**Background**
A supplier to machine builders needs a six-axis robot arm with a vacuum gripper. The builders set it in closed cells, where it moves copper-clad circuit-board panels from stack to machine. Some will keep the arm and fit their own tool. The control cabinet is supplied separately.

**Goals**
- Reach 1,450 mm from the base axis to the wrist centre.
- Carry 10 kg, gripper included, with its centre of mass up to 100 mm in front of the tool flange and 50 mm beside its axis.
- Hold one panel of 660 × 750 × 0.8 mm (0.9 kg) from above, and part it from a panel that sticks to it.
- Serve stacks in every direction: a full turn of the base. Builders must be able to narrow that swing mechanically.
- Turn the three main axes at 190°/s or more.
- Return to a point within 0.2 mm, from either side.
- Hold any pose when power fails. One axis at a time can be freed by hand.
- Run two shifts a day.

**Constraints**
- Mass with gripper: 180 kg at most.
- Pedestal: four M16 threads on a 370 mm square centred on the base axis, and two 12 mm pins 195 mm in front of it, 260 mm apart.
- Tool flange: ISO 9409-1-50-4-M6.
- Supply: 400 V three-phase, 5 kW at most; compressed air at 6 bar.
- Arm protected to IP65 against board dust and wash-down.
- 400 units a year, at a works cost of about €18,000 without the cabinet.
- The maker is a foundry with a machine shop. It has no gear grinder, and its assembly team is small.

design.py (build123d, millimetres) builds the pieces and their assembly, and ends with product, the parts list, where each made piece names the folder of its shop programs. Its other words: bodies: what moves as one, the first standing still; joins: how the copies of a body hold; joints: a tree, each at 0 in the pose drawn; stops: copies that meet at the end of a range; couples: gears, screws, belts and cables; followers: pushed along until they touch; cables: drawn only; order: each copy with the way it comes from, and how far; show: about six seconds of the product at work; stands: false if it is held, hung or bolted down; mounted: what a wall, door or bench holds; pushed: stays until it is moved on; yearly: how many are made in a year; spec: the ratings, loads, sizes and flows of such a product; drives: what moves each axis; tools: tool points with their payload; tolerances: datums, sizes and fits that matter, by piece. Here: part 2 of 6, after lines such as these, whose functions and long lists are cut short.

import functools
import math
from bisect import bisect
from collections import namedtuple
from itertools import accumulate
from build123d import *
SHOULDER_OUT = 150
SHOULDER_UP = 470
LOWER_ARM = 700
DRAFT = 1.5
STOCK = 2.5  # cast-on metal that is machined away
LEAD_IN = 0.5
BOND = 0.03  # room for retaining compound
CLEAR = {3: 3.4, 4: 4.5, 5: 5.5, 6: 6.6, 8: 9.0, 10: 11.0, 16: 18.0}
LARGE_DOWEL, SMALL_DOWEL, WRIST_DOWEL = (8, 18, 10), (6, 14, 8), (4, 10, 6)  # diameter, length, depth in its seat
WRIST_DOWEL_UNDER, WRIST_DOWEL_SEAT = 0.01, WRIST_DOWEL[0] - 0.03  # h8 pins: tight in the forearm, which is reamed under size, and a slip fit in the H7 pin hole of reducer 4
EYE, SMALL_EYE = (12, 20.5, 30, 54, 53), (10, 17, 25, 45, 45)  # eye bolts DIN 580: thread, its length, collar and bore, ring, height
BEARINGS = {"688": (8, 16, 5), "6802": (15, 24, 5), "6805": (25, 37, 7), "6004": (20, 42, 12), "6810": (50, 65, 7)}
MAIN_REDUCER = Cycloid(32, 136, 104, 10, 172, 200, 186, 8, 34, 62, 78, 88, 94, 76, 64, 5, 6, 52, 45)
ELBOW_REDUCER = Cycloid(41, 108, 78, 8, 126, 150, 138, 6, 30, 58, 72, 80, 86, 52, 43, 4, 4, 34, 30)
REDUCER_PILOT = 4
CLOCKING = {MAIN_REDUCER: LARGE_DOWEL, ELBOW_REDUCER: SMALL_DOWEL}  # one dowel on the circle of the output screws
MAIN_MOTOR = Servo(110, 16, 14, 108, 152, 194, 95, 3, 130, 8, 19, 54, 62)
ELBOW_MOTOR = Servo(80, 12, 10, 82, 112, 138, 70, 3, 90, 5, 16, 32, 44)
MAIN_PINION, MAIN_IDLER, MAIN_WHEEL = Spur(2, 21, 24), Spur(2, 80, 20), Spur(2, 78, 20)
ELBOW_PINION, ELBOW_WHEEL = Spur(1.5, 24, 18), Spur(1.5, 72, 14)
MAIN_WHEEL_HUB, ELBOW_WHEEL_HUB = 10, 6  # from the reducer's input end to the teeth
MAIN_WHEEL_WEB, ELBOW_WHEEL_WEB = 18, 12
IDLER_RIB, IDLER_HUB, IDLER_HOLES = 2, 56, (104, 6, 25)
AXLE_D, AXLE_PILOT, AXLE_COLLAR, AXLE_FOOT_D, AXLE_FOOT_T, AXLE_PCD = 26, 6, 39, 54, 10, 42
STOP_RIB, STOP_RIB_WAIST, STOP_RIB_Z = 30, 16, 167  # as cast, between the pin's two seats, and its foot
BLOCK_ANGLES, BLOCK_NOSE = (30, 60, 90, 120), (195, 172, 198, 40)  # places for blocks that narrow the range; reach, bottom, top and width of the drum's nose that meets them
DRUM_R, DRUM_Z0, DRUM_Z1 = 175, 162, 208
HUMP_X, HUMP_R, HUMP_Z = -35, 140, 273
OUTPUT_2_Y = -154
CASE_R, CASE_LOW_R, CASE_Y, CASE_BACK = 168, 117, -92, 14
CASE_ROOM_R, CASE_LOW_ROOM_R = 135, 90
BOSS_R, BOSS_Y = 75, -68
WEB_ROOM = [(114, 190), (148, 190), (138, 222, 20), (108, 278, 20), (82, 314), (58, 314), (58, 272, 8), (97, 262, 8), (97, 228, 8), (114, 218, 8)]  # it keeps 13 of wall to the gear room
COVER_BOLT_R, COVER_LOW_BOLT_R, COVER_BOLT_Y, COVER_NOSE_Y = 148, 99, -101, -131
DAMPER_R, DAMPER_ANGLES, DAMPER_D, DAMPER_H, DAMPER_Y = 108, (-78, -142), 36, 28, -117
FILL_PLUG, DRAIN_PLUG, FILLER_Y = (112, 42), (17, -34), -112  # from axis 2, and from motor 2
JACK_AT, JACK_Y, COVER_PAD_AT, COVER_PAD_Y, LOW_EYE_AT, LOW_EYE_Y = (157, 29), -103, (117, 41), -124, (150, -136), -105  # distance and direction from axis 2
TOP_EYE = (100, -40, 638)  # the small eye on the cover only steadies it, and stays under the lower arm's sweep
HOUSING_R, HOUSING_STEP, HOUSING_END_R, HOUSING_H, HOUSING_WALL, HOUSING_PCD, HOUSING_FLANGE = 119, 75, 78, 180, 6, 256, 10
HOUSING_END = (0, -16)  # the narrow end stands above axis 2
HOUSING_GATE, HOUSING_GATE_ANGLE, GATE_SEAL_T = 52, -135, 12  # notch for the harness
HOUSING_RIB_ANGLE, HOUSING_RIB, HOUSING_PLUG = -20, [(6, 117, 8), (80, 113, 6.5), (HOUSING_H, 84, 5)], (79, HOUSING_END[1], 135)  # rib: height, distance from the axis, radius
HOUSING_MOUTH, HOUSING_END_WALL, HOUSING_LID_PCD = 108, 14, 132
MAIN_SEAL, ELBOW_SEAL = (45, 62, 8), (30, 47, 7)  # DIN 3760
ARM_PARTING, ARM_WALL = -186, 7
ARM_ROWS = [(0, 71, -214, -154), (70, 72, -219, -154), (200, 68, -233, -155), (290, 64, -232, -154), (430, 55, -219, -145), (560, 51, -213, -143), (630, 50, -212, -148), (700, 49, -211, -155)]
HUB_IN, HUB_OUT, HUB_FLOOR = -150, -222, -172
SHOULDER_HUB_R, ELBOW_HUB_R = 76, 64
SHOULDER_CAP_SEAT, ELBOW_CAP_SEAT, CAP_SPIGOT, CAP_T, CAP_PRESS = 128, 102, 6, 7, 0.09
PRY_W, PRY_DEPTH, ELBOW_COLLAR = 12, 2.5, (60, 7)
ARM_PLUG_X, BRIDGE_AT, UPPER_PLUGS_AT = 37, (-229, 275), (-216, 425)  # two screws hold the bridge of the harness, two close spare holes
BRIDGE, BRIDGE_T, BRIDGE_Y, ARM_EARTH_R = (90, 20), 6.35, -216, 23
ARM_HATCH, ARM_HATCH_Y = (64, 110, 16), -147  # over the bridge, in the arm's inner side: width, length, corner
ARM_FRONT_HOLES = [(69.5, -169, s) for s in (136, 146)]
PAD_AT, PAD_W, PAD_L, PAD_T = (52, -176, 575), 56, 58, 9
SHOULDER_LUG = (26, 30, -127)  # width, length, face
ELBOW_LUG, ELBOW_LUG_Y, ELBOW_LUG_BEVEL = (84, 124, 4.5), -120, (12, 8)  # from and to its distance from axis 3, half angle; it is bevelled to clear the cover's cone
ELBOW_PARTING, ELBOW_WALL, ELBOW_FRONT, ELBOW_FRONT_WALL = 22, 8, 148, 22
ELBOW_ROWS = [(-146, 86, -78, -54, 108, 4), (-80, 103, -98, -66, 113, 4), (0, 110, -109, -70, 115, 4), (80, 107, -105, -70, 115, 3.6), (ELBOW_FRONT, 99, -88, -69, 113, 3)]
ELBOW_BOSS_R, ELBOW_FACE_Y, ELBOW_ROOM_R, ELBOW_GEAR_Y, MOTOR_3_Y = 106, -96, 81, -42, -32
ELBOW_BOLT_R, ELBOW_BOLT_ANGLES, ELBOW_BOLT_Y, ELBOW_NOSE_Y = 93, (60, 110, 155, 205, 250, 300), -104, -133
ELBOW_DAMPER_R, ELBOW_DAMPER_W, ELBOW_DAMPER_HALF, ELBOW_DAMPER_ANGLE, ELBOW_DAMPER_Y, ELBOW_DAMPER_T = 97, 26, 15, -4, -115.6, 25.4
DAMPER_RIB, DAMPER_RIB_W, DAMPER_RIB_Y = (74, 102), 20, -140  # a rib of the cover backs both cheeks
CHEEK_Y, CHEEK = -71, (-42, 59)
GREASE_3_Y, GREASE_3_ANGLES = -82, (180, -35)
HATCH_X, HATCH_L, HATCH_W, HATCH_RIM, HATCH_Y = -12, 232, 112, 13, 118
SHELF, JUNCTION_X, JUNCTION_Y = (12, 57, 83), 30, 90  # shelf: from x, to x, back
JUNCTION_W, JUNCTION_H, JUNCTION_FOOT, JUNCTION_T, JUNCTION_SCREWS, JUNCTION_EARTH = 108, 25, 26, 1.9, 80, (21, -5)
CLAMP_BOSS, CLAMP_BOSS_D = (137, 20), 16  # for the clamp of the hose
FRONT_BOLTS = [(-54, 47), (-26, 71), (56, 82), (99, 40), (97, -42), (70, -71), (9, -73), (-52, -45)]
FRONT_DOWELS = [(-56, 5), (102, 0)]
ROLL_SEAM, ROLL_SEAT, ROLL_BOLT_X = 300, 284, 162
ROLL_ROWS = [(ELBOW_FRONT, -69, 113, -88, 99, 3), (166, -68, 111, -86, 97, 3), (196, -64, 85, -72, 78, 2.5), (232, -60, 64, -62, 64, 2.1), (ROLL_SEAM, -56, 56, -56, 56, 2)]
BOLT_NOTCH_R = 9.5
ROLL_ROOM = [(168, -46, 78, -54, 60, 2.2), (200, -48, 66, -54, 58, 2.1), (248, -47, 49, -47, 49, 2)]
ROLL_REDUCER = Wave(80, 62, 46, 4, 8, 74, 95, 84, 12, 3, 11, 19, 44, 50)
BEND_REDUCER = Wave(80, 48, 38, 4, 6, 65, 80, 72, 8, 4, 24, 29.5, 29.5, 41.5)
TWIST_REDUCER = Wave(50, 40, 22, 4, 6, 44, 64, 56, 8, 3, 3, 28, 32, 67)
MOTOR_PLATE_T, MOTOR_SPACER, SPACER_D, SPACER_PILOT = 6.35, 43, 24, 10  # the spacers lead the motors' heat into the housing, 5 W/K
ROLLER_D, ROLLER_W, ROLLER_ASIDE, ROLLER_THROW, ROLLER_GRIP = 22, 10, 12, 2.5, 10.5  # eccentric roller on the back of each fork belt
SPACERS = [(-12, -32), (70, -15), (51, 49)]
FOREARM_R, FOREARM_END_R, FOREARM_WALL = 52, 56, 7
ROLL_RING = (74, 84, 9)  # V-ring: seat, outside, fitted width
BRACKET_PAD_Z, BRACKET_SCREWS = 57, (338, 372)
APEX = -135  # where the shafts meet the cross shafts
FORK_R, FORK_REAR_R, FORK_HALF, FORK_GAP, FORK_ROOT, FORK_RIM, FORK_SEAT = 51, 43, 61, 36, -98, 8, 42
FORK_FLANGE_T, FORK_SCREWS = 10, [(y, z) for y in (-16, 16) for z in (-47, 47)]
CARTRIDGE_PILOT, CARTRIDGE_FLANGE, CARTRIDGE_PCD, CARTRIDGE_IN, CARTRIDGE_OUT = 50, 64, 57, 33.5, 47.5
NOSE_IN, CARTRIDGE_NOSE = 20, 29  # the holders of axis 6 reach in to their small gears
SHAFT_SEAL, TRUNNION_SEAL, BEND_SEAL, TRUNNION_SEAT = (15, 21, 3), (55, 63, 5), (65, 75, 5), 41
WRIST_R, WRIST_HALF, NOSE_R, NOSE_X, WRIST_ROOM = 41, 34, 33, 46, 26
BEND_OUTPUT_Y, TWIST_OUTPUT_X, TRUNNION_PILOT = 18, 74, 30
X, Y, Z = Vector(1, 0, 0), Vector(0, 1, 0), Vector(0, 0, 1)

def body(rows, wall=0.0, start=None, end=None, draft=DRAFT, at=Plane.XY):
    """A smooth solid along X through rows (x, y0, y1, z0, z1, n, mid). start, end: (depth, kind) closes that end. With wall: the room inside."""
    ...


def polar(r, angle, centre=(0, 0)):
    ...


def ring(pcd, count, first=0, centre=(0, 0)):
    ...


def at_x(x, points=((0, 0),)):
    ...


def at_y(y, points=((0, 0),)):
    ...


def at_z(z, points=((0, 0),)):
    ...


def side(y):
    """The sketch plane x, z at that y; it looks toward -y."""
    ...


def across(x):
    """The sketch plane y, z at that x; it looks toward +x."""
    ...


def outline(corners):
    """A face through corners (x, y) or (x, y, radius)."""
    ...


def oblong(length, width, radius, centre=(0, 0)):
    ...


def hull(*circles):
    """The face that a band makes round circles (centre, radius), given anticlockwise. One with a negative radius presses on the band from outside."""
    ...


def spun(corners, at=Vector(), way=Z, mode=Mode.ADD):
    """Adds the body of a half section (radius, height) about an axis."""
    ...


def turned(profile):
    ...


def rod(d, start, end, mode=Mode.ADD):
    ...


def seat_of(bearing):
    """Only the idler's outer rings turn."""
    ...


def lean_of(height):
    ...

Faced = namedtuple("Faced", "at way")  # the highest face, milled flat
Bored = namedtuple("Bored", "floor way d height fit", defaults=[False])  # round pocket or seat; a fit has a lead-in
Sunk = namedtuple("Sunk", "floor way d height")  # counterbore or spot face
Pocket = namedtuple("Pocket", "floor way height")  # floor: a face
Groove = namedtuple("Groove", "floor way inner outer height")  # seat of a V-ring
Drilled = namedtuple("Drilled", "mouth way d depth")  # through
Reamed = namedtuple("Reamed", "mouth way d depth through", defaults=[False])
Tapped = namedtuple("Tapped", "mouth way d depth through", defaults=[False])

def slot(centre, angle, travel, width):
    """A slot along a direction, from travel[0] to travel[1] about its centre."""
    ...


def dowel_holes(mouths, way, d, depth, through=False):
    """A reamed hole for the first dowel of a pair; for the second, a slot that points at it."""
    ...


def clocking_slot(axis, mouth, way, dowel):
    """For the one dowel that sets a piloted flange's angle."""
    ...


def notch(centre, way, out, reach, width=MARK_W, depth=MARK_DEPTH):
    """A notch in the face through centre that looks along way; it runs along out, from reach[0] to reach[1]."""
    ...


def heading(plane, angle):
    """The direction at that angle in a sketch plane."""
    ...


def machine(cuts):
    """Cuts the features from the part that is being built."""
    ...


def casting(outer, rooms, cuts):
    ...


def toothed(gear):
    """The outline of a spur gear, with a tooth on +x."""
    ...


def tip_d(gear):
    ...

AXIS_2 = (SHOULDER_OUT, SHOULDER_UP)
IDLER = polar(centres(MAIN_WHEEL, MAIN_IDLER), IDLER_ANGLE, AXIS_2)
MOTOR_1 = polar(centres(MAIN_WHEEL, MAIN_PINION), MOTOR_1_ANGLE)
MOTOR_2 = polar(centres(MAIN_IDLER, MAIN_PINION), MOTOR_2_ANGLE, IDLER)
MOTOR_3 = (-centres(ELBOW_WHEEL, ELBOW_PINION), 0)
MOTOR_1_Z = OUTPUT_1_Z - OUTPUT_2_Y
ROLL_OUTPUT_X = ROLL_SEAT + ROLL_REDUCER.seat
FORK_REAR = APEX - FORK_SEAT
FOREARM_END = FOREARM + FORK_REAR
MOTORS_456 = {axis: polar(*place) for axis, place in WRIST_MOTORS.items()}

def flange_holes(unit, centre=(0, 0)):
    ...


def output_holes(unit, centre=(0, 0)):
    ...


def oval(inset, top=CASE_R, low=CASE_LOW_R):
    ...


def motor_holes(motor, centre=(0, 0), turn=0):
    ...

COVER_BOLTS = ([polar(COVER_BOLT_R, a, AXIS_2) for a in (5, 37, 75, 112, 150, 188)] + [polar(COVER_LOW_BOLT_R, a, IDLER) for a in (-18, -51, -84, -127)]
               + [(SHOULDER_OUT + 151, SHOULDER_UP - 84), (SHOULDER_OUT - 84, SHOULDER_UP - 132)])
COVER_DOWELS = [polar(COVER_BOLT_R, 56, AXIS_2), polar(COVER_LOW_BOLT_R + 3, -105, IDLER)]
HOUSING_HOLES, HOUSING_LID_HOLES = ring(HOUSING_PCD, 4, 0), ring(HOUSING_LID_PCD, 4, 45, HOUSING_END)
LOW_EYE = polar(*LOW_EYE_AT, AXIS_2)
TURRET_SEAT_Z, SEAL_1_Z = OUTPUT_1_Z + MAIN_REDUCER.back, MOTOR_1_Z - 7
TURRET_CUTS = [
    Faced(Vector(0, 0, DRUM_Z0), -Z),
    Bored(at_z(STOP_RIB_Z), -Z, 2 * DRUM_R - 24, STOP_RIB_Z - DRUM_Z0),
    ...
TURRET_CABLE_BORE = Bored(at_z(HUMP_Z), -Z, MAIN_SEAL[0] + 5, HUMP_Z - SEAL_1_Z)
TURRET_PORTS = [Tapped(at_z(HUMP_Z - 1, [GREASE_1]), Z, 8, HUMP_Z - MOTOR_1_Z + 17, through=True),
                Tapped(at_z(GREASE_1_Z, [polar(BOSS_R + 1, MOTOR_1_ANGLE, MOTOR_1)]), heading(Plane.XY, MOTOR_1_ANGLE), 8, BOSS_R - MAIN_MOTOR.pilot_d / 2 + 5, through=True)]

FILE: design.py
@functools.cache
def turret_outside():
    with BuildPart() as hump:
        loft([Plane.XY.offset(z) * hull(((HUMP_X, 0), HUMP_R - inset), (MOTOR_1, BOSS_R + 0.5 - boss_inset))
              for z, inset, boss_inset in ((DRUM_Z1 - 20, 1, 0), (HUMP_Z - 22, 3, 0.5), (HUMP_Z, 18, 1))], ruled=True)
        roof = outline([(-200, 0), (200, 0), (200, HUMP_Z - 1 - lean_of(200)), (0, HUMP_Z - 1), (-200, HUMP_Z - 1 - lean_of(200))])
        extrude(across(-200) * roof, 400, mode=Mode.INTERSECT)
    with BuildPart() as turret:
        spun([(0, DRUM_Z0), (DRUM_R, DRUM_Z0), (DRUM_R, DRUM_Z1, 8), (60, DRUM_Z1 + 12), (0, DRUM_Z1 + 12)])
        add(hump.part)
        extrude(side(0) * oval(-lean_of(-CASE_Y)), -CASE_Y, taper=DRAFT)
        extrude(side(0) * oval(-lean_of(-CASE_Y)), -STOCK)
        spun([(0, -STOCK), (BOSS_R, -STOCK), (BOSS_R, 0), (BOSS_R - 4, -BOSS_Y, 9), (0, -BOSS_Y)], at_y(0, [MOTOR_2])[0], -Y)
        web = [(42, DRUM_Z1 - 6), (168, DRUM_Z1 - 6), (168, 326), (42, 326)]  # web between drum and gear case
        loft([side(0) * outline(web), side(-80) * outline([(48, DRUM_Z1 - 4), (150, DRUM_Z1 - 4), (150, 322), (48, 322)])])
        with BuildPart(mode=Mode.PRIVATE) as bridge:  # closes the wedge between drum and gear case
            rod(2 * DRUM_R - 2, DRUM_Z1 - 10, DRUM_Z1 + 18)
            extrude(side(0) * outline([(140, DRUM_Z0), (DRUM_R, DRUM_Z0), (DRUM_R, HUMP_Z), (140, HUMP_Z)]), 80, mode=Mode.INTERSECT)
        add(bridge.part)
        loft([side(0) * outline(web), side(95) * outline([(56, DRUM_Z1 - 4), (132, DRUM_Z1 - 4), (132, DRUM_Z1 + 16), (56, DRUM_Z1 + 16)])])
        reach, low, high, width = BLOCK_NOSE
        for s in (1, -1):
            extrude(side(0) * outline([(-reach, low, 3), (8 - DRUM_R, low), (8 - DRUM_R, high), (-reach, high, 3)]), s * width / 2, taper=2)
        extrude(side(STOCK) * oblong(EYE[2] + 14, 50, 6, (TOP_EYE[0], TOP_EYE[2] - 21)), STOCK - TOP_EYE[1] + 22, taper=DRAFT)  # seat of the upper eye bolt
    return turret.part


@functools.cache
def turret_gear_room():
    with BuildPart() as room:
        extrude(side(CASE_Y - STOCK) * oval(0, CASE_ROOM_R, CASE_LOW_ROOM_R), CASE_Y - STOCK + CASE_BACK, taper=2)
        fillet(room.edges().group_by(Axis.Y)[-1], 5)
    return room.part


@functools.cache
def turret_drum_room():
    low, seat, wheel = DRUM_Z0 - 8, MAIN_REDUCER.flange_d / 2, MAIN_REDUCER.body_d / 2 - STOCK
    with BuildPart() as bay:  # takes the weight out of the hump's rear
        extrude(Plane.XY.offset(DRUM_Z0) * oblong(2 * HUMP_R - 26, 2 * HUMP_R - 26, HUMP_R - 14, (HUMP_X, 0)), MOTOR_1_Z - DRUM_Z0 - 14)
        rod(2 * seat + 26, 0, HUMP_Z, Mode.SUBTRACT)
        with Locations(MOTOR_1):
            rod(2 * BOSS_R + 6, 0, HUMP_Z, Mode.SUBTRACT)
    with BuildPart() as web:  # and out of the web
        extrude(side(60) * outline(WEB_ROOM), 130)
        extrude(across(0) * outline([(-62, DRUM_Z0), (45, DRUM_Z0), (45, 258), (0, 308), (-62, 308)]), 200, mode=Mode.INTERSECT)
    with BuildPart() as skirt:  # and out of the drum; it keeps a floor under the pinion's grease
        spun([(seat + 13, low), (DRUM_R - 10, low), (DRUM_R - 10, DRUM_Z1 - 9, 5), (seat + 13, DRUM_Z1 - 4, 5)])
        with Locations(MOTOR_1):
            rod(MAIN_MOTOR.pilot_d + 10, TURRET_SEAT_Z + 7, HUMP_Z, Mode.SUBTRACT)
    with BuildPart() as room:
        add(web.part)
        spun([(0, low), (seat - 1, low), (seat - 1, TURRET_SEAT_Z - STOCK), (wheel, TURRET_SEAT_Z - STOCK), (wheel, MOTOR_1_Z - 18, 5), (0, MOTOR_1_Z - 18)])
        add(skirt.part)
        add(max(bay.solids(), key=lambda s: s.volume))
        with Locations(MOTOR_1):
            rod(MAIN_MOTOR.pilot_d - 2 * STOCK, TURRET_SEAT_Z + 15, HUMP_Z + 4)
        with Locations((-DRUM_R, 0, low)):  # the rib that takes the stop's slider along
            Box(DRUM_R - seat - 6, STOP_RIB, DRUM_Z1 - low, align=(Align.MIN, Align.CENTER, Align.MIN), mode=Mode.SUBTRACT)
    return room.part


def make_turret():
    return casting(turret_outside(), [turret_gear_room(), turret_drum_room()], [*TURRET_CUTS, TURRET_CABLE_BORE, *TURRET_PORTS])


# Gear cover: carries reducer 2 and the idler
DAMPERS = [polar(DAMPER_R, a, AXIS_2) for a in DAMPER_ANGLES]
FILLER = (SHOULDER_OUT + FILL_PLUG[0], SHOULDER_UP + FILL_PLUG[1])
JACK = polar(*JACK_AT, AXIS_2)  # thread that lifts the cover off its dowels
GEAR_COVER_CUTS = [
    Faced(Vector(0, CASE_Y, 0), Y),
    Bored(at_y(OUTPUT_2_Y + MAIN_REDUCER.nose - 1, [AXIS_2]), Y, MAIN_REDUCER.body_d, MAIN_REDUCER.seat - MAIN_REDUCER.nose + 1, fit=True),
    Bored(at_y(COVER_NOSE_Y - 1, [AXIS_2]), Y, MAIN_REDUCER.out_d + 3, 12),
    Tapped(at_y(CASE_Y, flange_holes(MAIN_REDUCER, AXIS_2)), Y, 8, 16),
    Bored(at_y(CASE_Y - AXLE_PILOT - 1, [IDLER]), Y, BEARINGS["6004"][0], AXLE_PILOT + 1, fit=True),
    Tapped(at_y(CASE_Y, ring(AXLE_PCD, 4, 45, IDLER)), Y, 6, 12),
    *dowel_holes(at_y(CASE_Y, COVER_DOWELS), Y, 8, 9),
    Drilled(at_y(CASE_Y, COVER_BOLTS), Y, CLEAR[10], 12),
    Tapped(at_y(CASE_Y, [FILLER]), Y, 12, CASE_Y - FILLER_Y + 4),
    Bored(at_y(COVER_NOSE_Y, [AXIS_2]), -Y, 2 * SHOULDER_HUB_R + 12, STOCK + 1),
    Sunk(at_y(LOW_EYE_Y, [LOW_EYE]), -Y, SMALL_EYE[3] + 1, 14),
    Sunk(at_y(JACK_Y, [JACK]), -Y, 15, 10),
    Sunk(at_y(COVER_BOLT_Y, COVER_BOLTS), -Y, 26, 24),
    Sunk(at_y(DAMPER_Y, DAMPERS), -Y, DAMPER_D + 0.2, DAMPER_H),
    Tapped(at_y(DAMPER_Y, DAMPERS), -Y, 8, 15),
    Sunk(at_y(FILLER_Y, [FILLER]), -Y, 26, 14),
    notch(at_y(COVER_NOSE_Y, [AXIS_2])[0], -Y, -X, (SHOULDER_HUB_R + 3, SHOULDER_HUB_R + 11), depth=5),
]
GEAR_COVER_THREADS = [Tapped(at_y(y, [at]), -Y, d, CASE_Y - y, through=True) for at, y, d in ((LOW_EYE, LOW_EYE_Y, SMALL_EYE[0]), (JACK, JACK_Y, 8))]


@functools.cache
def gear_cover_outside():
    with BuildPart() as cover:
        extrude(side(CASE_Y) * oval(0), 11, taper=3)
        rows = [(CASE_Y - 11, 0.6, 0.6), (CASE_Y - 14, 4, 4), (CASE_Y - 19, 22, 20), (CASE_Y - 26, 52, 50), (CASE_Y - 32, 80, 92)]
        loft([side(y) * oval(0, CASE_R - top, CASE_LOW_R - low) for y, top, low in rows], ruled=True)
        spun([(0, 0), (96, 0), (96, 26), (79, CASE_Y - COVER_NOSE_Y), (0, CASE_Y - COVER_NOSE_Y)], at_y(CASE_Y, [AXIS_2])[0], -Y)
        middle, half = sum(DAMPER_ANGLES) / 2, (DAMPER_ANGLES[0] - DAMPER_ANGLES[1]) / 2 - 2
        block = [polar(DAMPER_R + s * 15, middle + s * k * half, AXIS_2) for s in (1, -1) for k in (-1, -0.4, 0.4, 1)]
        extrude(side(DAMPER_Y - DAMPER_H + 2) * outline(block), -DAMPER_H - 2, taper=-3)  # backs both dampers
        extrude(side(COVER_PAD_Y) * Pos(*polar(*COVER_PAD_AT, AXIS_2)) * Rot(0, 0, COVER_PAD_AT[1]) * oblong(22, 18, 3), -14, taper=-5)
    return cover.part


@functools.cache
def gear_cover_room():
    seat, mouth = MAIN_REDUCER.body_d / 2 - STOCK, MAIN_REDUCER.out_d / 2 - 1
    with BuildPart() as room:
        spun([(0, -STOCK), (seat, -STOCK), (seat - 1, 26, 3), (mouth, 26, 2), (mouth - 1, 42), (0, 42)], at_y(CASE_Y, [AXIS_2])[0], -Y)
    return room.part


def make_gear_cover():
    return casting(gear_cover_outside(), [gear_cover_room()], GEAR_COVER_CUTS + GEAR_COVER_THREADS)


# Cable housing behind axis 2, about its own axis z
CABLE_HOUSING_CUTS = [
    Faced(Vector(0, 0, 0), -Z),
    Drilled(at_z(0, HOUSING_HOLES), -Z, CLEAR[6], HOUSING_FLANGE),
    Faced(Vector(0, 0, HOUSING_H), Z),
    Sunk(at_z(HOUSING_FLANGE - 1, HOUSING_HOLES), Z, 13, 4),
    Tapped(at_z(HOUSING_H, HOUSING_LID_HOLES), Z, 6, HOUSING_END_WALL, through=True),
]
HOUSING_PORT = Tapped([Vector(HOUSING_PLUG) + X], X, 6, HOUSING_WALL + 2, through=True)


def gate_outline():
    half, top = HOUSING_GATE / 2, HOUSING_STEP - 12
    return outline([(-half - 2, -STOCK), (half + 2, -STOCK), (half, top, 18), (-half, top, 18)])


@functools.cache
def cable_housing_outside():
    rim = HOUSING_PCD / 2 + 10
    with BuildPart() as housing:
        spun([(0, 0), (rim, 0), (rim - 0.5, HOUSING_FLANGE, 2), (HOUSING_R, HOUSING_FLANGE, 2), (HOUSING_R - 3, HOUSING_STEP, 12), (HOUSING_R - 19, HOUSING_STEP + 12, 8), (0, HOUSING_STEP + 12)])
        spun([(0, HOUSING_STEP), (HOUSING_END_R + 3, HOUSING_STEP), (HOUSING_END_R, HOUSING_H), (0, HOUSING_H)], Vector(HOUSING_END))
        loft([Plane.XY.offset(z) * slot((0, 0), HOUSING_RIB_ANGLE, (70, reach), 2 * r) for z, reach, r in HOUSING_RIB], ruled=True)
    return housing.part


@functools.cache
def cable_housing_room():
    wall = HOUSING_WALL
    with BuildPart() as room:
        spun([(0, -STOCK), (HOUSING_R - wall + 0.5, -STOCK), (HOUSING_R - wall - 3, HOUSING_STEP - 4, 7), (HOUSING_R - 22, HOUSING_STEP + 12 - wall, 3), (0, HOUSING_STEP + 12 - wall)])
        spun([(0, HOUSING_STEP), (HOUSING_END_R - wall + 3, HOUSING_STEP), (HOUSING_END_R - wall + 0.5, HOUSING_H - HOUSING_END_WALL, 2), (HOUSING_MOUTH / 2, HOUSING_H - HOUSING_END_WALL, 3),
              (HOUSING_MOUTH / 2, HOUSING_H + STOCK), (0, HOUSING_H + STOCK)], Vector(HOUSING_END))
        extrude(Rot(0, 0, -HOUSING_GATE_ANGLE) * (across(90) * gate_outline()), 60)
    return room.part


def make_cable_housing():
    return casting(cable_housing_outside(), [cable_housing_room()], [*CABLE_HOUSING_CUTS, HOUSING_PORT])


# Lower arm: z runs from axis 2 to axis 3
ALONG_ARM = Plane((0, 0, 0), Z, Y)
HUBS = [((0, 0), SHOULDER_HUB_R, SHOULDER_CAP_SEAT, MAIN_REDUCER), ((0, LOWER_ARM), ELBOW_HUB_R, ELBOW_CAP_SEAT, ELBOW_REDUCER)]
BRIDGE_SCREWS, ARM_PLUGS = ([Vector(x, *at) for x in (-ARM_PLUG_X, ARM_PLUG_X)] for at in (BRIDGE_AT, UPPER_PLUGS_AT))
ARM_EARTH = (0, LOWER_ARM + ARM_EARTH_R)
ARM_HATCH_SCREWS = [(i * (ARM_HATCH[0] + HATCH_RIM) / 2, BRIDGE_AT[1] + j * (ARM_HATCH[1] / 2 - 12)) for i in (-1, 1) for j in (-1, 0, 1)]


def arm_hatch(grow):
    return oblong(ARM_HATCH[0] + 2 * grow, ARM_HATCH[1] + 2 * grow, ARM_HATCH[2] + grow, (0, BRIDGE_AT[1]))


LOWER_ARM_CUTS = [
    *[cut for centre, r, seat, unit in HUBS for cut in (
        Bored(at_y(HUB_IN, [centre]), Y, 2 * r + 1, STOCK + 1),
        Bored(at_y(OUTPUT_2_Y, [centre]), Y, unit.out_d, REDUCER_PILOT, fit=True),
        Bored(at_y(HUB_FLOOR - 1, [centre]), Y, unit.tube_d - 3, 20),
        Drilled(at_y(OUTPUT_2_Y, output_holes(unit, centre)), Y, CLEAR[unit.out_m], OUTPUT_2_Y - HUB_FLOOR),
        clocking_slot(*at_y(OUTPUT_2_Y, [centre, (unit.out_pcd / 2, centre[1])]), Y, CLOCKING[unit]),
        notch(at_y(HUB_IN, [centre])[0], Y, -X, (r - 7, r + 1)),
        Bored(at_y(HUB_OUT, [centre]), -Y, 2 * r, STOCK + 1),
        Bored(at_y(HUB_OUT + CAP_SPIGOT + 1, [centre]), -Y, seat, CAP_SPIGOT + 1, fit=True),
        Bored(at_y(HUB_FLOOR, [centre]), -Y, seat - 4, HUB_FLOOR - HUB_OUT),
        *[notch(at_y(HUB_OUT, [centre])[0], -Y, heading(side(0), a), (seat / 2 + 3, r + 1), PRY_W, PRY_DEPTH) for a in (0, 180)])],
    Pocket(side(ARM_HATCH_Y) * arm_hatch(HATCH_RIM + 3), Y, STOCK + 1),
    Tapped(at_y(ARM_HATCH_Y, ARM_HATCH_SCREWS), Y, 5, 9),
    Tapped(at_y(HUB_FLOOR, [ARM_EARTH]), -Y, 5, 10),
    Sunk(BRIDGE_SCREWS + ARM_PLUGS, -Y, 15, 6),
    Drilled(BRIDGE_SCREWS, -Y, CLEAR[8], BRIDGE_Y - BRIDGE_AT[0]),
    Tapped(ARM_PLUGS, -Y, 8, 14, through=True),
    Tapped([Vector(p) for p in ARM_FRONT_HOLES], X, 4, 7),
    Pocket(side(PAD_AT[1] + PAD_W / 2 + 5) * oblong(24, PAD_L + 26, 10.5, (PAD_AT[0] + 12, PAD_AT[2])), -Y, PAD_W + 10),
    Tapped([Vector(PAD_AT)], X, 6, 12, through=True),
]


def arm_rows():
    return [(s, -half, half, outer, inner, 5, ARM_PARTING) for s, half, outer, inner in ARM_ROWS]


@functools.cache
def lower_arm_outside():
    with BuildPart() as arm:
        add(body(arm_rows(), at=ALONG_ARM))
        for centre, r, seat, unit in HUBS:
            collar, step = ELBOW_COLLAR[0], HUB_IN - ELBOW_COLLAR[1]
            end = [(r - 0.8, step), (collar + 0.3, step), (collar, HUB_IN + STOCK)] if unit is ELBOW_REDUCER else [(r - 1, HUB_IN + STOCK)]
            spun([(0, HUB_OUT - STOCK), (r - 1.5, HUB_OUT - STOCK), (r, ARM_PARTING), *end, (0, HUB_IN + STOCK)], at_y(0, [centre])[0], Y)
        width, length, y = SHOULDER_LUG  # lugs that meet the dampers
        extrude(side(y) * oblong(width, length, 5, (0, DAMPER_R)), 35, taper=-3)
        with BuildPart(mode=Mode.PRIVATE) as lug:
            (near, far, half), (run, rise) = ELBOW_LUG, ELBOW_LUG_BEVEL
            extrude(side(ELBOW_LUG_Y) * outline([(*polar(r, s * half - 90, (0, LOWER_ARM)), 2) for r, s in ((near, -1), (far, -1), (far, 1), (near, 1))]), 38, taper=-DRAFT)
            tip = LOWER_ARM - near
            extrude(across(0) * outline([(ELBOW_LUG_Y + rise, tip - 2 * run), (ELBOW_LUG_Y + rise, tip + run), (ELBOW_LUG_Y - 2 * rise, tip + run)]), 20, both=True, mode=Mode.SUBTRACT)
        add(lug.part)
        extrude(side(ARM_HATCH_Y + STOCK) * arm_hatch(HATCH_RIM), 22, taper=-3)
        flat = [(SHOULDER_HUB_R + 0.4 - lean_of(abs(y)), ARM_PARTING + y) for y in (-24, 0, 24)]  # flats for the vise on the shoulder hub
        extrude(outline(flat + [(-x, y) for x, y in flat[::-1]]), 14, both=True)
        x, y, s = PAD_AT  # seat of the black pad
        pad = outline([(y - PAD_W / 2 - 3, 40), (y + PAD_W / 2 + 3, 40), (y + PAD_W / 2 + 2, x + 1.5), (ARM_PARTING, x + STOCK), (y - PAD_W / 2 - 2, x + 2)])
        with BuildPart(mode=Mode.PRIVATE) as seat:
            extrude(Plane((0, 0, s + PAD_L), Y, -Z) * pad, 2 * PAD_L)
            extrude(across(40) * oblong(PAD_W + 4, PAD_L + 4, 11, (y, s)), 20, mode=Mode.INTERSECT)
        add(seat.part)
    return arm.part


@functools.cache
def lower_arm_room():
    with BuildPart() as room:
        add(body([(s, -half, half, outer, min(inner, HUB_FLOOR + ARM_WALL - 3) if s % LOWER_ARM == 0 else inner, 4, ARM_PARTING) for s, half, outer, inner in
                  [(0, 48, -212, -154), (70, 62, -218, -164), *ARM_ROWS[2:-2], (630, 45, -212, -158), (LOWER_ARM, 40, -210, -155)]], wall=ARM_WALL, at=ALONG_ARM))
        for centre, r, seat, unit in HUBS:
            spun([(0, HUB_FLOOR - STOCK), (seat / 2, HUB_FLOOR - STOCK, 4), (seat / 2 + 16, HUB_IN), (0, HUB_IN)], at_y(0, [centre])[0], Y, Mode.SUBTRACT)  # a full floor under the pressure plate
            spun([(0, HUB_OUT - 2 * STOCK), (seat / 2 - 2 - STOCK, HUB_OUT - 2 * STOCK), (seat / 2 - 2 - STOCK, HUB_FLOOR - STOCK), (0, HUB_FLOOR - STOCK)], at_y(0, [centre])[0], Y)
        extrude(side(ARM_HATCH_Y + 2 * STOCK) * arm_hatch(0), ARM_HATCH_Y - ARM_PARTING)
        for at in BRIDGE_SCREWS:  # seats of the bridge
            spun([(0, 0), (10, 0), (12, 14), (0, 14)], Vector(at.X, BRIDGE_Y, at.Z), -Y, Mode.SUBTRACT)
    return room.part


def make_lower_arm():
    return casting(lower_arm_outside(), [lower_arm_room()], LOWER_ARM_CUTS)


# Elbow housing: x runs along the forearm from axis 3
ALONG_ELBOW = Plane((0, 0, 0), X, Y)
ELBOW_BOLTS = [polar(ELBOW_BOLT_R, a) for a in ELBOW_BOLT_ANGLES]
ELBOW_DOWELS = [polar(ELBOW_BOLT_R, a) for a in (85, 275)]
HATCH_SCREWS = [(HATCH_X + i * (HATCH_L / 2 - 12), j * (HATCH_W + HATCH_RIM) / 2) for i in (-1, -1 / 3, 1 / 3, 1) for j in (-1, 1)]
JUNCTION_HOLES = [(JUNCTION_X + JUNCTION_FOOT - 8, s * JUNCTION_SCREWS / 2) for s in (-1, 1)]
ELBOW_CUTS = [
    Faced(Vector(0, ELBOW_FACE_Y, 0), -Y),
    Tapped(at_y(ELBOW_FACE_Y, ELBOW_BOLTS), -Y, 8, 19),
    Reamed(at_y(ELBOW_FACE_Y, ELBOW_DOWELS), -Y, 6, 10),
    Bored(at_y(ELBOW_GEAR_Y + ELBOW_SEAL[2] + 0.5), -Y, ELBOW_SEAL[1], ELBOW_SEAL[2] + 0.5, fit=True),
    Bored(at_y(MOTOR_3_Y + STOCK + 1), -Y, ELBOW_SEAL[0] + 5, 8),
    Faced(Vector(0, HATCH_Y, 0), Y),
    Tapped(at_y(HATCH_Y, [*HATCH_SCREWS, CLAMP_BOSS]), Y, 5, 9),
    Pocket(side(JUNCTION_Y) * oblong(SHELF[1] - SHELF[0] + 16, JUNCTION_W + 2, 7, ((SHELF[0] + SHELF[1]) / 2, 0)), Y, STOCK + 1),
    Tapped(at_y(JUNCTION_Y, [*JUNCTION_HOLES, JUNCTION_EARTH]), Y, 5, JUNCTION_Y - SHELF[2], through=True),
    Pocket(side(MOTOR_3_Y) * oblong(ELBOW_MOTOR.side + 4, ELBOW_MOTOR.side + 4, 10, MOTOR_3), Y, 30),
    Bored(at_y(MOTOR_3_Y - 4, [MOTOR_3]), Y, ELBOW_MOTOR.pilot_d, 4, fit=True),
    Sunk(at_y(MOTOR_3_Y - ELBOW_MOTOR.shaft_l - 6, [MOTOR_3]), Y, 44, ELBOW_MOTOR.shaft_l + 3),
    Tapped(at_y(MOTOR_3_Y, motor_holes(ELBOW_MOTOR, MOTOR_3)), Y, 5, 12),
    Faced(Vector(ELBOW_FRONT, 0, 0), X),
    Tapped(at_x(ELBOW_FRONT, FRONT_BOLTS), X, 8, 18),
    Reamed(at_x(ELBOW_FRONT, FRONT_DOWELS), X, 6, 10),
]
ELBOW_PORTS = [Tapped(at_y(GREASE_3_Y, [polar(ELBOW_BOSS_R + 1, a)]), heading(side(0), a), 8, ELBOW_BOSS_R - ELBOW_ROOM_R + 3, through=True) for a in GREASE_3_ANGLES]  # grease in and out


def hatch(grow):
    return oblong(HATCH_L + 2 * grow, HATCH_W + 2 * grow, 14 + grow, (HATCH_X, 0))


def motor_plate_outline(grow=0):
    return hull(((-4, 2), 18 + grow), (SPACERS[0], SPACER_D / 2 + grow), (MOTORS_456[4], 29 + grow), (MOTORS_456[5], 33 + grow), (MOTORS_456[6], 29 + grow))


def cheek(x, inset=0):
    """The flat on the near side of the elbow, in section."""
    low, high = CHEEK[0] + inset, CHEEK[1] - inset
    return across(x) * outline([(CHEEK_Y + inset, low), (-40, low - 10), (-40, high + 6), (CHEEK_Y + inset, high)])


@functools.cache
def elbow_outside():
    rows = [(x, -top, -bottom, near, far, n, ELBOW_PARTING) for x, top, bottom, near, far, n in ELBOW_ROWS]
    with BuildPart() as elbow:
        add(body(rows, start=(18, "flat"), at=ALONG_ELBOW))
        rear = ELBOW_ROWS[0][0] + 0.4  # drafted both ways from the parting
        extrude(outline([(rear, ELBOW_PARTING), *[(x, ELBOW_PARTING + y) for x, y in ((rear + lean_of(100), 100), (rear - 9, 100), (rear - 9, -100), (rear + lean_of(100), -100))]]), 120, both=True, mode=Mode.SUBTRACT)
        spun([(0, ELBOW_FACE_Y), (ELBOW_BOSS_R, ELBOW_FACE_Y), (ELBOW_BOSS_R + 1.8, -5), (ELBOW_BOSS_R - 10, ELBOW_PARTING), (0, ELBOW_PARTING)], way=Y)
        extrude(side(HATCH_Y) * hatch(HATCH_RIM), HATCH_Y - 50, taper=-DRAFT)
        loft([cheek(0), cheek(ELBOW_FRONT)])
        spun([(0, 0), (CLAMP_BOSS_D / 2, 0), (CLAMP_BOSS_D / 2 + 2, 10), (0, 10)], at_y(HATCH_Y, [CLAMP_BOSS])[0], -Y)
    return elbow.part


@functools.cache
def elbow_gear_room():
    with BuildPart() as room:
        spun([(0, ELBOW_FACE_Y - STOCK), (ELBOW_ROOM_R, ELBOW_FACE_Y - STOCK), (ELBOW_ROOM_R - 2, ELBOW_GEAR_Y, 4), (0, ELBOW_GEAR_Y)], way=Y)
    return room.part


@functools.cache
def elbow_room():
    wall, inside = ELBOW_WALL, ELBOW_FRONT - ELBOW_FRONT_WALL
    rows = [(x, wall - top, -bottom - wall, MOTOR_3_Y + STOCK, far - wall, (n, 7), ELBOW_PARTING) for x, top, bottom, near, far, n in ELBOW_ROWS[1:-1]]
    rows = [(ELBOW_ROWS[0][0] + wall, -78, 70, MOTOR_3_Y + STOCK, 100, (4, 7), ELBOW_PARTING), *rows, (inside, -93, 86, MOTOR_3_Y + STOCK, 105, (3.2, 7), ELBOW_PARTING)]
    with BuildPart() as room:
        add(body(rows, start=(10, "flat"), at=ALONG_ELBOW))
        extrude(side(HATCH_Y + 2 * STOCK) * hatch(0), 60)
        start, end, back = SHELF  # carries the junction bracket
        extrude(outline([(start, back), (end, back), (end, JUNCTION_Y + STOCK), (start, JUNCTION_Y + STOCK)]), ELBOW_BOSS_R, both=True, mode=Mode.SUBTRACT)
        extrude(across(inside - 30) * motor_plate_outline(3), ELBOW_FRONT_WALL + 30 + 2 * STOCK)
    return room.part


def make_elbow_housing():
    return casting(elbow_outside(), [elbow_gear_room(), elbow_room()], ELBOW_CUTS + ELBOW_PORTS)


# Elbow cover: carries reducer 3
TO_DAMPER = Rot(0, -ELBOW_DAMPER_ANGLE, 0)
ELBOW_COVER_CUTS = [
    Faced(Vector(0, ELBOW_FACE_Y, 0), Y),
    Bored(at_y(OUTPUT_2_Y + ELBOW_REDUCER.nose - 1), Y, ELBOW_REDUCER.body_d, ELBOW_REDUCER.seat - ELBOW_REDUCER.nose + 1, fit=True),
    Bored(at_y(ELBOW_NOSE_Y - 1), Y, ELBOW_REDUCER.out_d + 3, 10),
    Tapped(at_y(ELBOW_FACE_Y, flange_holes(ELBOW_REDUCER)), Y, 6, 13),
    *dowel_holes(at_y(ELBOW_FACE_Y, ELBOW_DOWELS), Y, 6, 8),
    Drilled(at_y(ELBOW_FACE_Y, ELBOW_BOLTS), Y, CLEAR[8], 10),
    Bored(at_y(ELBOW_NOSE_Y), -Y, 2 * DAMPER_RIB[0] - 5, STOCK + 1),
    Sunk(at_y(ELBOW_BOLT_Y, ELBOW_BOLTS), -Y, 20, 24),
    *[Pocket(TO_DAMPER * (side(ELBOW_DAMPER_Y) * oblong(50, 20, 7, (ELBOW_DAMPER_R - 5, s * (DAMPER_RIB_W / 2 + 10)))), -Y, ELBOW_DAMPER_Y - DAMPER_RIB_Y + 1) for s in (-1, 1)],
    notch(Y * ELBOW_NOSE_Y, -Y, -X, (ELBOW_HUB_R + 3, ELBOW_HUB_R + 14), depth=5),
]

@functools.cache
def elbow_cover_outside():
    nose = ELBOW_FACE_Y - ELBOW_NOSE_Y
    with BuildPart() as cover:
        spun([(0, 0), (ELBOW_BOSS_R, 0), (ELBOW_BOSS_R - 0.6, 14, 5), (76, nose - 5, 30), (66, nose), (0, nose)], at_y(ELBOW_FACE_Y)[0], -Y)
        start, end = DAMPER_RIB
        extrude(TO_DAMPER * (side(DAMPER_RIB_Y) * oblong(end - start, DAMPER_RIB_W + 2 * STOCK, 2, ((start + end) / 2, 0))), DAMPER_RIB_Y - ELBOW_BOLT_Y, taper=-DRAFT)
    return cover.part


@functools.cache
def elbow_cover_room():
    seat, mouth = ELBOW_REDUCER.body_d / 2 - STOCK, ELBOW_REDUCER.out_d / 2 - 1
    with BuildPart() as room:
        spun([(0, -STOCK), (seat, -STOCK), (seat - 1, 26, 3), (mouth, 26, 2), (mouth - 1, 40), (0, 40)], at_y(ELBOW_FACE_Y)[0], -Y)
    return room.part


def make_elbow_cover():
    return casting(elbow_cover_outside(), [elbow_cover_room()], ELBOW_COVER_CUTS)


# Axis 4 housing
ROLL_FLANGE_HOLES = ring(ROLL_REDUCER.flange_pcd, ROLL_REDUCER.flange_n, 15)
ROLL_OUTPUT_HOLES = ring(ROLL_REDUCER.out_pcd, ROLL_REDUCER.out_n, 22.5)
ROLL_HOUSING_CUTS = [
    Faced(Vector(ELBOW_FRONT, 0, 0), -X),
    Bored(at_x(ELBOW_FRONT + BEARINGS["6805"][2] + 2), -X, seat_of("6805"), BEARINGS["6805"][2] + 2, fit=True),
    Bored(at_x(ROLL_ROOM[0][0] + 1), -X, 33, 14),
    Drilled(at_x(ELBOW_FRONT, FRONT_BOLTS), -X, CLEAR[8], ROLL_BOLT_X - ELBOW_FRONT + 1),
    *dowel_holes(at_x(ELBOW_FRONT, FRONT_DOWELS), -X, 6, 9),
    Tapped(at_x(ELBOW_FRONT, SPACERS), -X, 5, 12),
    Faced(Vector(ROLL_SEAM, 0, 0), X),
    Bored(at_x(ROLL_SEAT), X, ROLL_REDUCER.flange_d + 2, ROLL_SEAM - ROLL_SEAT),
    Bored(at_x(ROLL_ROOM[-1][0] - 1), X, ROLL_REDUCER.body_d, ROLL_SEAT - ROLL_ROOM[-1][0] + 1, fit=True),
    Tapped(at_x(ROLL_SEAT, ROLL_FLANGE_HOLES), X, 3, 9),
    Sunk(at_x(ROLL_BOLT_X, FRONT_BOLTS), X, 16, STOCK),
    notch(X * ROLL_SEAM, X, Y, (FOREARM_R, FOREARM_R + 6)),
]


@functools.cache
def roll_housing_outside():
    with BuildPart() as housing:
        add(body(ROLL_ROWS, draft=0))
        loft([cheek(ELBOW_FRONT), cheek(ROLL_BOLT_X + 2, 1)])
        for y, z in FRONT_BOLTS:  # a cast notch over each screw
            out = polar(25, math.degrees(math.atan2(z - 5, y - 22)), (y, z))
            loft([across(x) * hull(((y, z), r), (out, r + 9)) for x, r in ((ROLL_BOLT_X + 2, BOLT_NOTCH_R), (ROLL_SEAT, BOLT_NOTCH_R + 2.2))], mode=Mode.SUBTRACT)
    return housing.part


@functools.cache
def roll_housing_room():
    neck, mouth = ROLL_REDUCER.body_d / 2 - STOCK, ROLL_REDUCER.flange_d / 2 + 1 - STOCK
    with BuildPart() as room:
        add(body(ROLL_ROOM, draft=0))
        spun([(0, ELBOW_FRONT - 2 * STOCK), (14, ELBOW_FRONT - 2 * STOCK), (14, 200), (neck, 200), (neck, ROLL_SEAT + STOCK), (mouth, ROLL_SEAT + STOCK),
              (mouth, ROLL_SEAM + 2 * STOCK), (0, ROLL_SEAM + 2 * STOCK)], way=X)
    return room.part


def make_axis_4_housing():
    return casting(roll_housing_outside(), [roll_housing_room()], ROLL_HOUSING_CUTS)


# Forearm
FOREARM_START, FOREARM_FLOOR = ROLL_OUTPUT_X - 2, ROLL_OUTPUT_X + 10
ROLL_RING_X, ROLL_PIN, FORK_PIN = ROLL_OUTPUT_X - ROLL_REDUCER.front + 3, (ROLL_REDUCER.out_pcd / 2, 0), (0, FORK_SCREWS[-1][1])
FOREARM_CUTS = [
    Faced(Vector(FOREARM_START, 0, 0), -X),
    Bored(at_x(ROLL_OUTPUT_X), -X, ROLL_REDUCER.out_d, 2, fit=True),
    Bored(at_x(FOREARM_FLOOR + 4), -X, 32, 14),
    Groove(at_x(ROLL_RING_X + ROLL_RING[2]), -X, ROLL_RING[0] - 3, ROLL_RING[1] + 7, ROLL_RING_X + ROLL_RING[2] - FOREARM_START),
    Reamed(at_x(ROLL_OUTPUT_X, [ROLL_PIN]), -X, WRIST_DOWEL_SEAT, WRIST_DOWEL[2] + 1),
    notch(X * FOREARM_START, -X, Y, (FOREARM_R - 2, FOREARM_R + 4)),
    Drilled(at_x(ROLL_OUTPUT_X, ROLL_OUTPUT_HOLES), -X, CLEAR[4], FOREARM_FLOOR + 3 - ROLL_OUTPUT_X),
    Faced(Vector(FOREARM_END, 0, 0), X),
    Bored(at_x(FOREARM_END - 22), X, CARTRIDGE_FLANGE, 22, fit=True),
    Sunk(at_x(FOREARM_FLOOR, ROLL_OUTPUT_HOLES), X, 10, 5),
    Reamed(at_x(FOREARM_END, [FORK_PIN]), X, WRIST_DOWEL_SEAT, WRIST_DOWEL[2] + 1),
    Tapped(at_x(FOREARM_END, FORK_SCREWS), X, 5, 12),
    Faced(Vector(0, 0, BRACKET_PAD_Z), Z),
    Tapped(at_z(BRACKET_PAD_Z, [(x, 0) for x in BRACKET_SCREWS]), Z, 6, 14, through=True),
]


@functools.cache
def forearm_outside():
    with BuildPart() as forearm:
        spun([(0, FOREARM_START), (FOREARM_R + 2, FOREARM_START), (FOREARM_R + 2, FOREARM_START + 8, 20), (FOREARM_R, FOREARM_START + 22, 40), (FOREARM_R - 1, FOREARM_END - 40, 60),
              (FOREARM_END_R, FOREARM_END - 18, 30), (FOREARM_END_R, FOREARM_END), (0, FOREARM_END)], way=X)
        extrude(Plane.XY.offset(BRACKET_PAD_Z) * hull(*[((x, 0), 13) for x in BRACKET_SCREWS]), -10, taper=-8)
    return forearm.part


@functools.cache
def forearm_room():
    neck, bore = CARTRIDGE_FLANGE / 2 - STOCK, FOREARM_R - FOREARM_WALL
    with BuildPart() as room:
        spun([(0, FOREARM_START - 2 * STOCK), (13.5, FOREARM_START - 2 * STOCK), (13.5, FOREARM_FLOOR + 2), (bore, FOREARM_FLOOR + 2, 6), (bore - 1, FOREARM_END - 32, 8), (neck, FOREARM_END - 20),
              (neck, FOREARM_END + 2 * STOCK), (0, FOREARM_END + 2 * STOCK)], way=X)
    return room.part


def make_forearm():
    return casting(forearm_outside(), [forearm_room()], FOREARM_CUTS)


# Fork: x runs from the wrist centre; a belt lies in each arm
CARTRIDGE_HOLES = ring(CARTRIDGE_PCD, 4, 45)
BEND_FLANGE_HOLES = ring(BEND_REDUCER.flange_pcd, BEND_REDUCER.flange_n)
FORK_COVER_SCREWS = [polar(r - FORK_RIM / 2, sign * a, (x, 0)) for x, r, a in ((0, FORK_R, 35), (0, FORK_R, 93), (APEX, FORK_REAR_R, 120)) for sign in (-1, 1)]
ROLLER_X, TRUNNION_BOSS, FORK_FLAT = -APEX / 2, TRUNNION_SEAT + BEARINGS["6810"][2], FORK_REAR_R - 1.5
ROLLER_SCREWS = {s: (APEX + ROLLER_X + ROLLER_THROW, -s * ROLLER_ASIDE) for s in (1, -1)}
FORK_PORTS = [Tapped([Vector(APEX, 0, s * FORK_FLAT)], Z * s, 8, FORK_FLAT - CARTRIDGE_PILOT / 2 + 1, through=True) for s in (1, -1)]  # grease in and out
FORK_CUTS = [
    *[cut for s in (1, -1) for cut in (
        Faced(Vector(0, s * FORK_HALF, 0), Y * s),
        Bored(at_y(s * FORK_SEAT, [(APEX, 0)]), Y * s, CARTRIDGE_FLANGE + 2, STOCK + 1),
        Bored(at_y(FORK_SEAT if s > 0 else -TRUNNION_BOSS), Y * s, BEND_REDUCER.flange_d + 2, STOCK + 1),
        Bored(at_y(-s * 0.5, [(APEX, 0)]), Y * s, CARTRIDGE_PILOT, FORK_SEAT + 0.5, fit=True),
        Tapped(at_y(s * FORK_SEAT, [(APEX + x, z) for x, z in CARTRIDGE_HOLES]), Y * s, 3, 8),
        Bored(at_y(s * FORK_SEAT, [ROLLER_SCREWS[s]]), Y * s, ROLLER_D + 2, STOCK + 1),
        Tapped(at_y(s * FORK_SEAT, [ROLLER_SCREWS[s]]), Y * s, 4, FORK_SEAT - FORK_GAP, through=True),
        Tapped(at_y(s * FORK_HALF, FORK_COVER_SCREWS), Y * s, 3, 8))],
    Bored(at_y(FORK_GAP - 1), Y, BEND_REDUCER.body_d, FORK_SEAT - FORK_GAP + 1, fit=True),
    Bored(at_y(-TRUNNION_SEAT), -Y, BEARINGS["6810"][1] + BOND, BEARINGS["6810"][2], fit=True),
    Bored(at_y(1 - FORK_GAP), -Y, TRUNNION_SEAL[1], TRUNNION_SEAT - FORK_GAP + 1, fit=True),
    Tapped(at_y(FORK_SEAT, BEND_FLANGE_HOLES), Y, 3, FORK_SEAT - FORK_GAP, through=True),
    *[Pocket(Plane.XY.offset(s * FORK_FLAT) * oblong(84, 54, 7, (FORK_REAR + FORK_FLANGE_T + 42, 0)), Z * s, 16) for s in (1, -1)],
    *FORK_PORTS,
    notch(Z * (FORK_R + 1), Z, Y, (FORK_GAP - 3, FORK_GAP + 6)),
    Faced(Vector(FORK_REAR, 0, 0), -X),
    Bored(at_x(APEX - 6), -X, CARTRIDGE_PILOT, FORK_SEAT - 6, fit=True),
    Tapped(at_x(FORK_REAR, CARTRIDGE_HOLES), -X, 3, 8),
    clocking_slot(*at_x(FORK_REAR, [(0, 0), FORK_PIN]), -X, WRIST_DOWEL),
    Drilled(at_x(FORK_REAR, FORK_SCREWS), -X, CLEAR[5], FORK_FLANGE_T + 1),
]


def fork_outline(inset=0.0):
    return hull(((APEX, 0), FORK_REAR_R - inset), ((0, 0), FORK_R - inset))


@functools.cache
def fork_outside():
    with BuildPart() as fork:
        for s in (1, -1):
            extrude(side(0) * fork_outline(-1.1), s * FORK_HALF, taper=1)
        spun([(0, FORK_REAR), (FOREARM_END_R, FORK_REAR), (FOREARM_END_R, FORK_REAR + FORK_FLANGE_T + 1), (38, FORK_REAR + FORK_FLANGE_T + 2), (36, FORK_REAR + 30), (0, FORK_REAR + 30)], way=X)
        split(bisect_by=across(FORK_REAR))
    return fork.part


@functools.cache
def fork_gap():
    with BuildPart() as gap:
        extrude(outline([(FORK_ROOT, -FORK_GAP, 6), (FORK_R + 10, -FORK_GAP), (FORK_R + 10, FORK_GAP), (FORK_ROOT, FORK_GAP, 6)]), FORK_R + 10, both=True)
    return gap.part


@functools.cache
def fork_belt_rooms():
    with BuildPart() as rooms:
        for s in (1, -1):
            extrude(side(-s * (FORK_HALF + STOCK)) * fork_outline(FORK_RIM - 0.5), -s * (FORK_HALF - FORK_SEAT), taper=2)
        spun([(0, FORK_SEAT), (40, FORK_SEAT), (39, TRUNNION_BOSS + STOCK), (0, TRUNNION_BOSS + STOCK)], way=-Y, mode=Mode.SUBTRACT)  # round the trunnion's bearing
    return rooms.part


def make_fork():
    return casting(fork_outside(), [fork_gap(), fork_belt_rooms()], FORK_CUTS)


# Wrist body: x runs from the wrist centre to the tool flange
BEND_OUTPUT_HOLES = [polar(BEND_REDUCER.out_pcd / 2, sign * a) for a in (64, 110, 156) for sign in (-1, 1)]
TWIST_FLANGE_HOLES = ring(TWIST_REDUCER.flange_pcd, TWIST_REDUCER.flange_n, 22.5)
WRIST_BODY_CUTS = [
    Faced(Vector(0, WRIST_HALF, 0), Y),
    Bored(at_y(BEND_OUTPUT_Y + 2), Y, BEND_REDUCER.body_d + 2, WRIST_HALF - BEND_OUTPUT_Y - 2),
    Bored(at_y(BEND_OUTPUT_Y), Y, BEND_REDUCER.out_d, 2, fit=True),
    Bored(at_y(WRIST_HALF - BEND_SEAL[2]), Y, BEND_SEAL[1], BEND_SEAL[2], fit=True),
    notch(Y * WRIST_HALF, Y, Z, (WRIST_R - 2, WRIST_R + 2)),
    Drilled(at_y(BEND_OUTPUT_Y, BEND_OUTPUT_HOLES), Y, CLEAR[4], BEND_OUTPUT_Y + WRIST_HALF),
    Faced(Vector(0, -WRIST_HALF, 0), -Y),
    Bored(at_y(0.5 - NOSE_IN), -Y, TRUNNION_PILOT, WRIST_HALF - NOSE_IN + 0.5, fit=True),
    Sunk(at_y(14), -Y, WRIST_ROOM, WRIST_HALF + 14),
    Faced(Vector(NOSE_X, 0, 0), X),
    Bored(at_x(NOSE_X - 5), X, TWIST_REDUCER.body_d, 5, fit=True),
    Sunk(at_x(2), X, WRIST_ROOM - 2, NOSE_X),
    Tapped(at_x(NOSE_X, TWIST_FLANGE_HOLES), X, 3, 10),
    notch(X * NOSE_X, X, Z, (NOSE_R - 2, NOSE_R + 2)),
]
WRIST_PORTS = [Tapped([Vector(1, 0, s * (WRIST_R + 0.5))], Z * s, 6, WRIST_R - WRIST_ROOM / 2 + 2, through=True) for s in (1, -1)]  # grease in and out, between the trunnion's screws


@functools.cache
def wrist_body_outside():
    with BuildPart() as wrist:
        spun([(0, -WRIST_HALF), (WRIST_R - 0.5, -WRIST_HALF), (WRIST_R + 0.5, 0), (WRIST_R - 0.5, WRIST_HALF), (0, WRIST_HALF)], way=Y)
        spun([(0, 0), (NOSE_R, 0), (NOSE_R, NOSE_X), (0, NOSE_X)], way=X)
    return wrist.part


def make_wrist_body():
    return casting(wrist_body_outside(), [], WRIST_BODY_CUTS + WRIST_PORTS)


# Gears, turned about z


def wheel_profile(gear, unit, hub, web):
    top, tip, boss = hub + gear.width, tip_d(gear), unit.in_d + 12
    dish = tip - 16 * gear.module
    return [(unit.bore, 0), (unit.in_d, 0), (unit.in_d, -REDUCER_PILOT, LEAD_IN), (boss, -REDUCER_PILOT, 1), (boss, hub), (tip, hub), (tip, top), (dish, top), (dish - 6, web), (unit.bore, web)]


def pinion_profile(gear, motor):
    return [(motor.shaft_d, 0, LEAD_IN), (tip_d(gear), 0), (tip_d(gear), gear.width), (motor.shaft_d, gear.width, LEAD_IN)]


def idler_profile():
    seat, width = seat_of("6004"), BEARINGS["6004"][2]
    half, face, rib, tip = width + IDLER_RIB / 2, MAIN_IDLER.width / 2, IDLER_RIB / 2, tip_d(MAIN_IDLER)
    return [(seat - 6, -rib), (seat, -rib), (seat, -half, LEAD_IN), (IDLER_HUB, -half, 1), (IDLER_HUB, -face), (tip, -face), (tip, face), (IDLER_HUB, face), (IDLER_HUB, half, 1),
            (seat, half, LEAD_IN), (seat, rib), (seat - 6, rib)]


MAIN_WHEEL_PROFILE = wheel_profile(MAIN_WHEEL, MAIN_REDUCER, MAIN_WHEEL_HUB, MAIN_WHEEL_WEB)
ELBOW_WHEEL_PROFILE = wheel_profile(ELBOW_WHEEL, ELBOW_REDUCER, ELBOW_WHEEL_HUB, ELBOW_WHEEL_WEB)
MAIN_WHEEL_CUTS = [Drilled(at_z(MAIN_WHEEL_WEB, ring(MAIN_REDUCER.in_pcd, MAIN_REDUCER.in_n)), Z, CLEAR[MAIN_REDUCER.in_m], MAIN_WHEEL_WEB)]
ELBOW_WHEEL_CUTS = [Drilled(at_z(ELBOW_WHEEL_WEB, ring(ELBOW_REDUCER.in_pcd, ELBOW_REDUCER.in_n)), Z, CLEAR[ELBOW_REDUCER.in_m], ELBOW_WHEEL_WEB)]
IDLER_CUTS = [Drilled(at_z(MAIN_IDLER.width / 2, ring(*IDLER_HOLES[:2])), Z, IDLER_HOLES[2], MAIN_IDLER.width)]


def spur_gear(gear, profile, start, cuts=(), key=None):
    rim = tip_d(gear) - 5.5 * gear.module
    with BuildPart() as piece:
        turned([(min(p[0], rim), *p[1:]) for p in profile])
        extrude(Pos(0, 0, start) * Face(toothed(gear).outer_wire(), [Wire.make_circle(rim / 2)]), gear.width, dir=Z)
        machine(cuts)
        if key:
            Box(profile[0][0] / 2 + key[2], key[0], gear.width, align=(Align.MIN, Align.CENTER, Align.MIN), mode=Mode.SUBTRACT)
    return piece.part


def make_main_wheel():
    return spur_gear(MAIN_WHEEL, MAIN_WHEEL_PROFILE, MAIN_WHEEL_HUB, MAIN_WHEEL_CUTS)


def make_elbow_wheel():
    return spur_gear(ELBOW_WHEEL, ELBOW_WHEEL_PROFILE, ELBOW_WHEEL_HUB, ELBOW_WHEEL_CUTS)
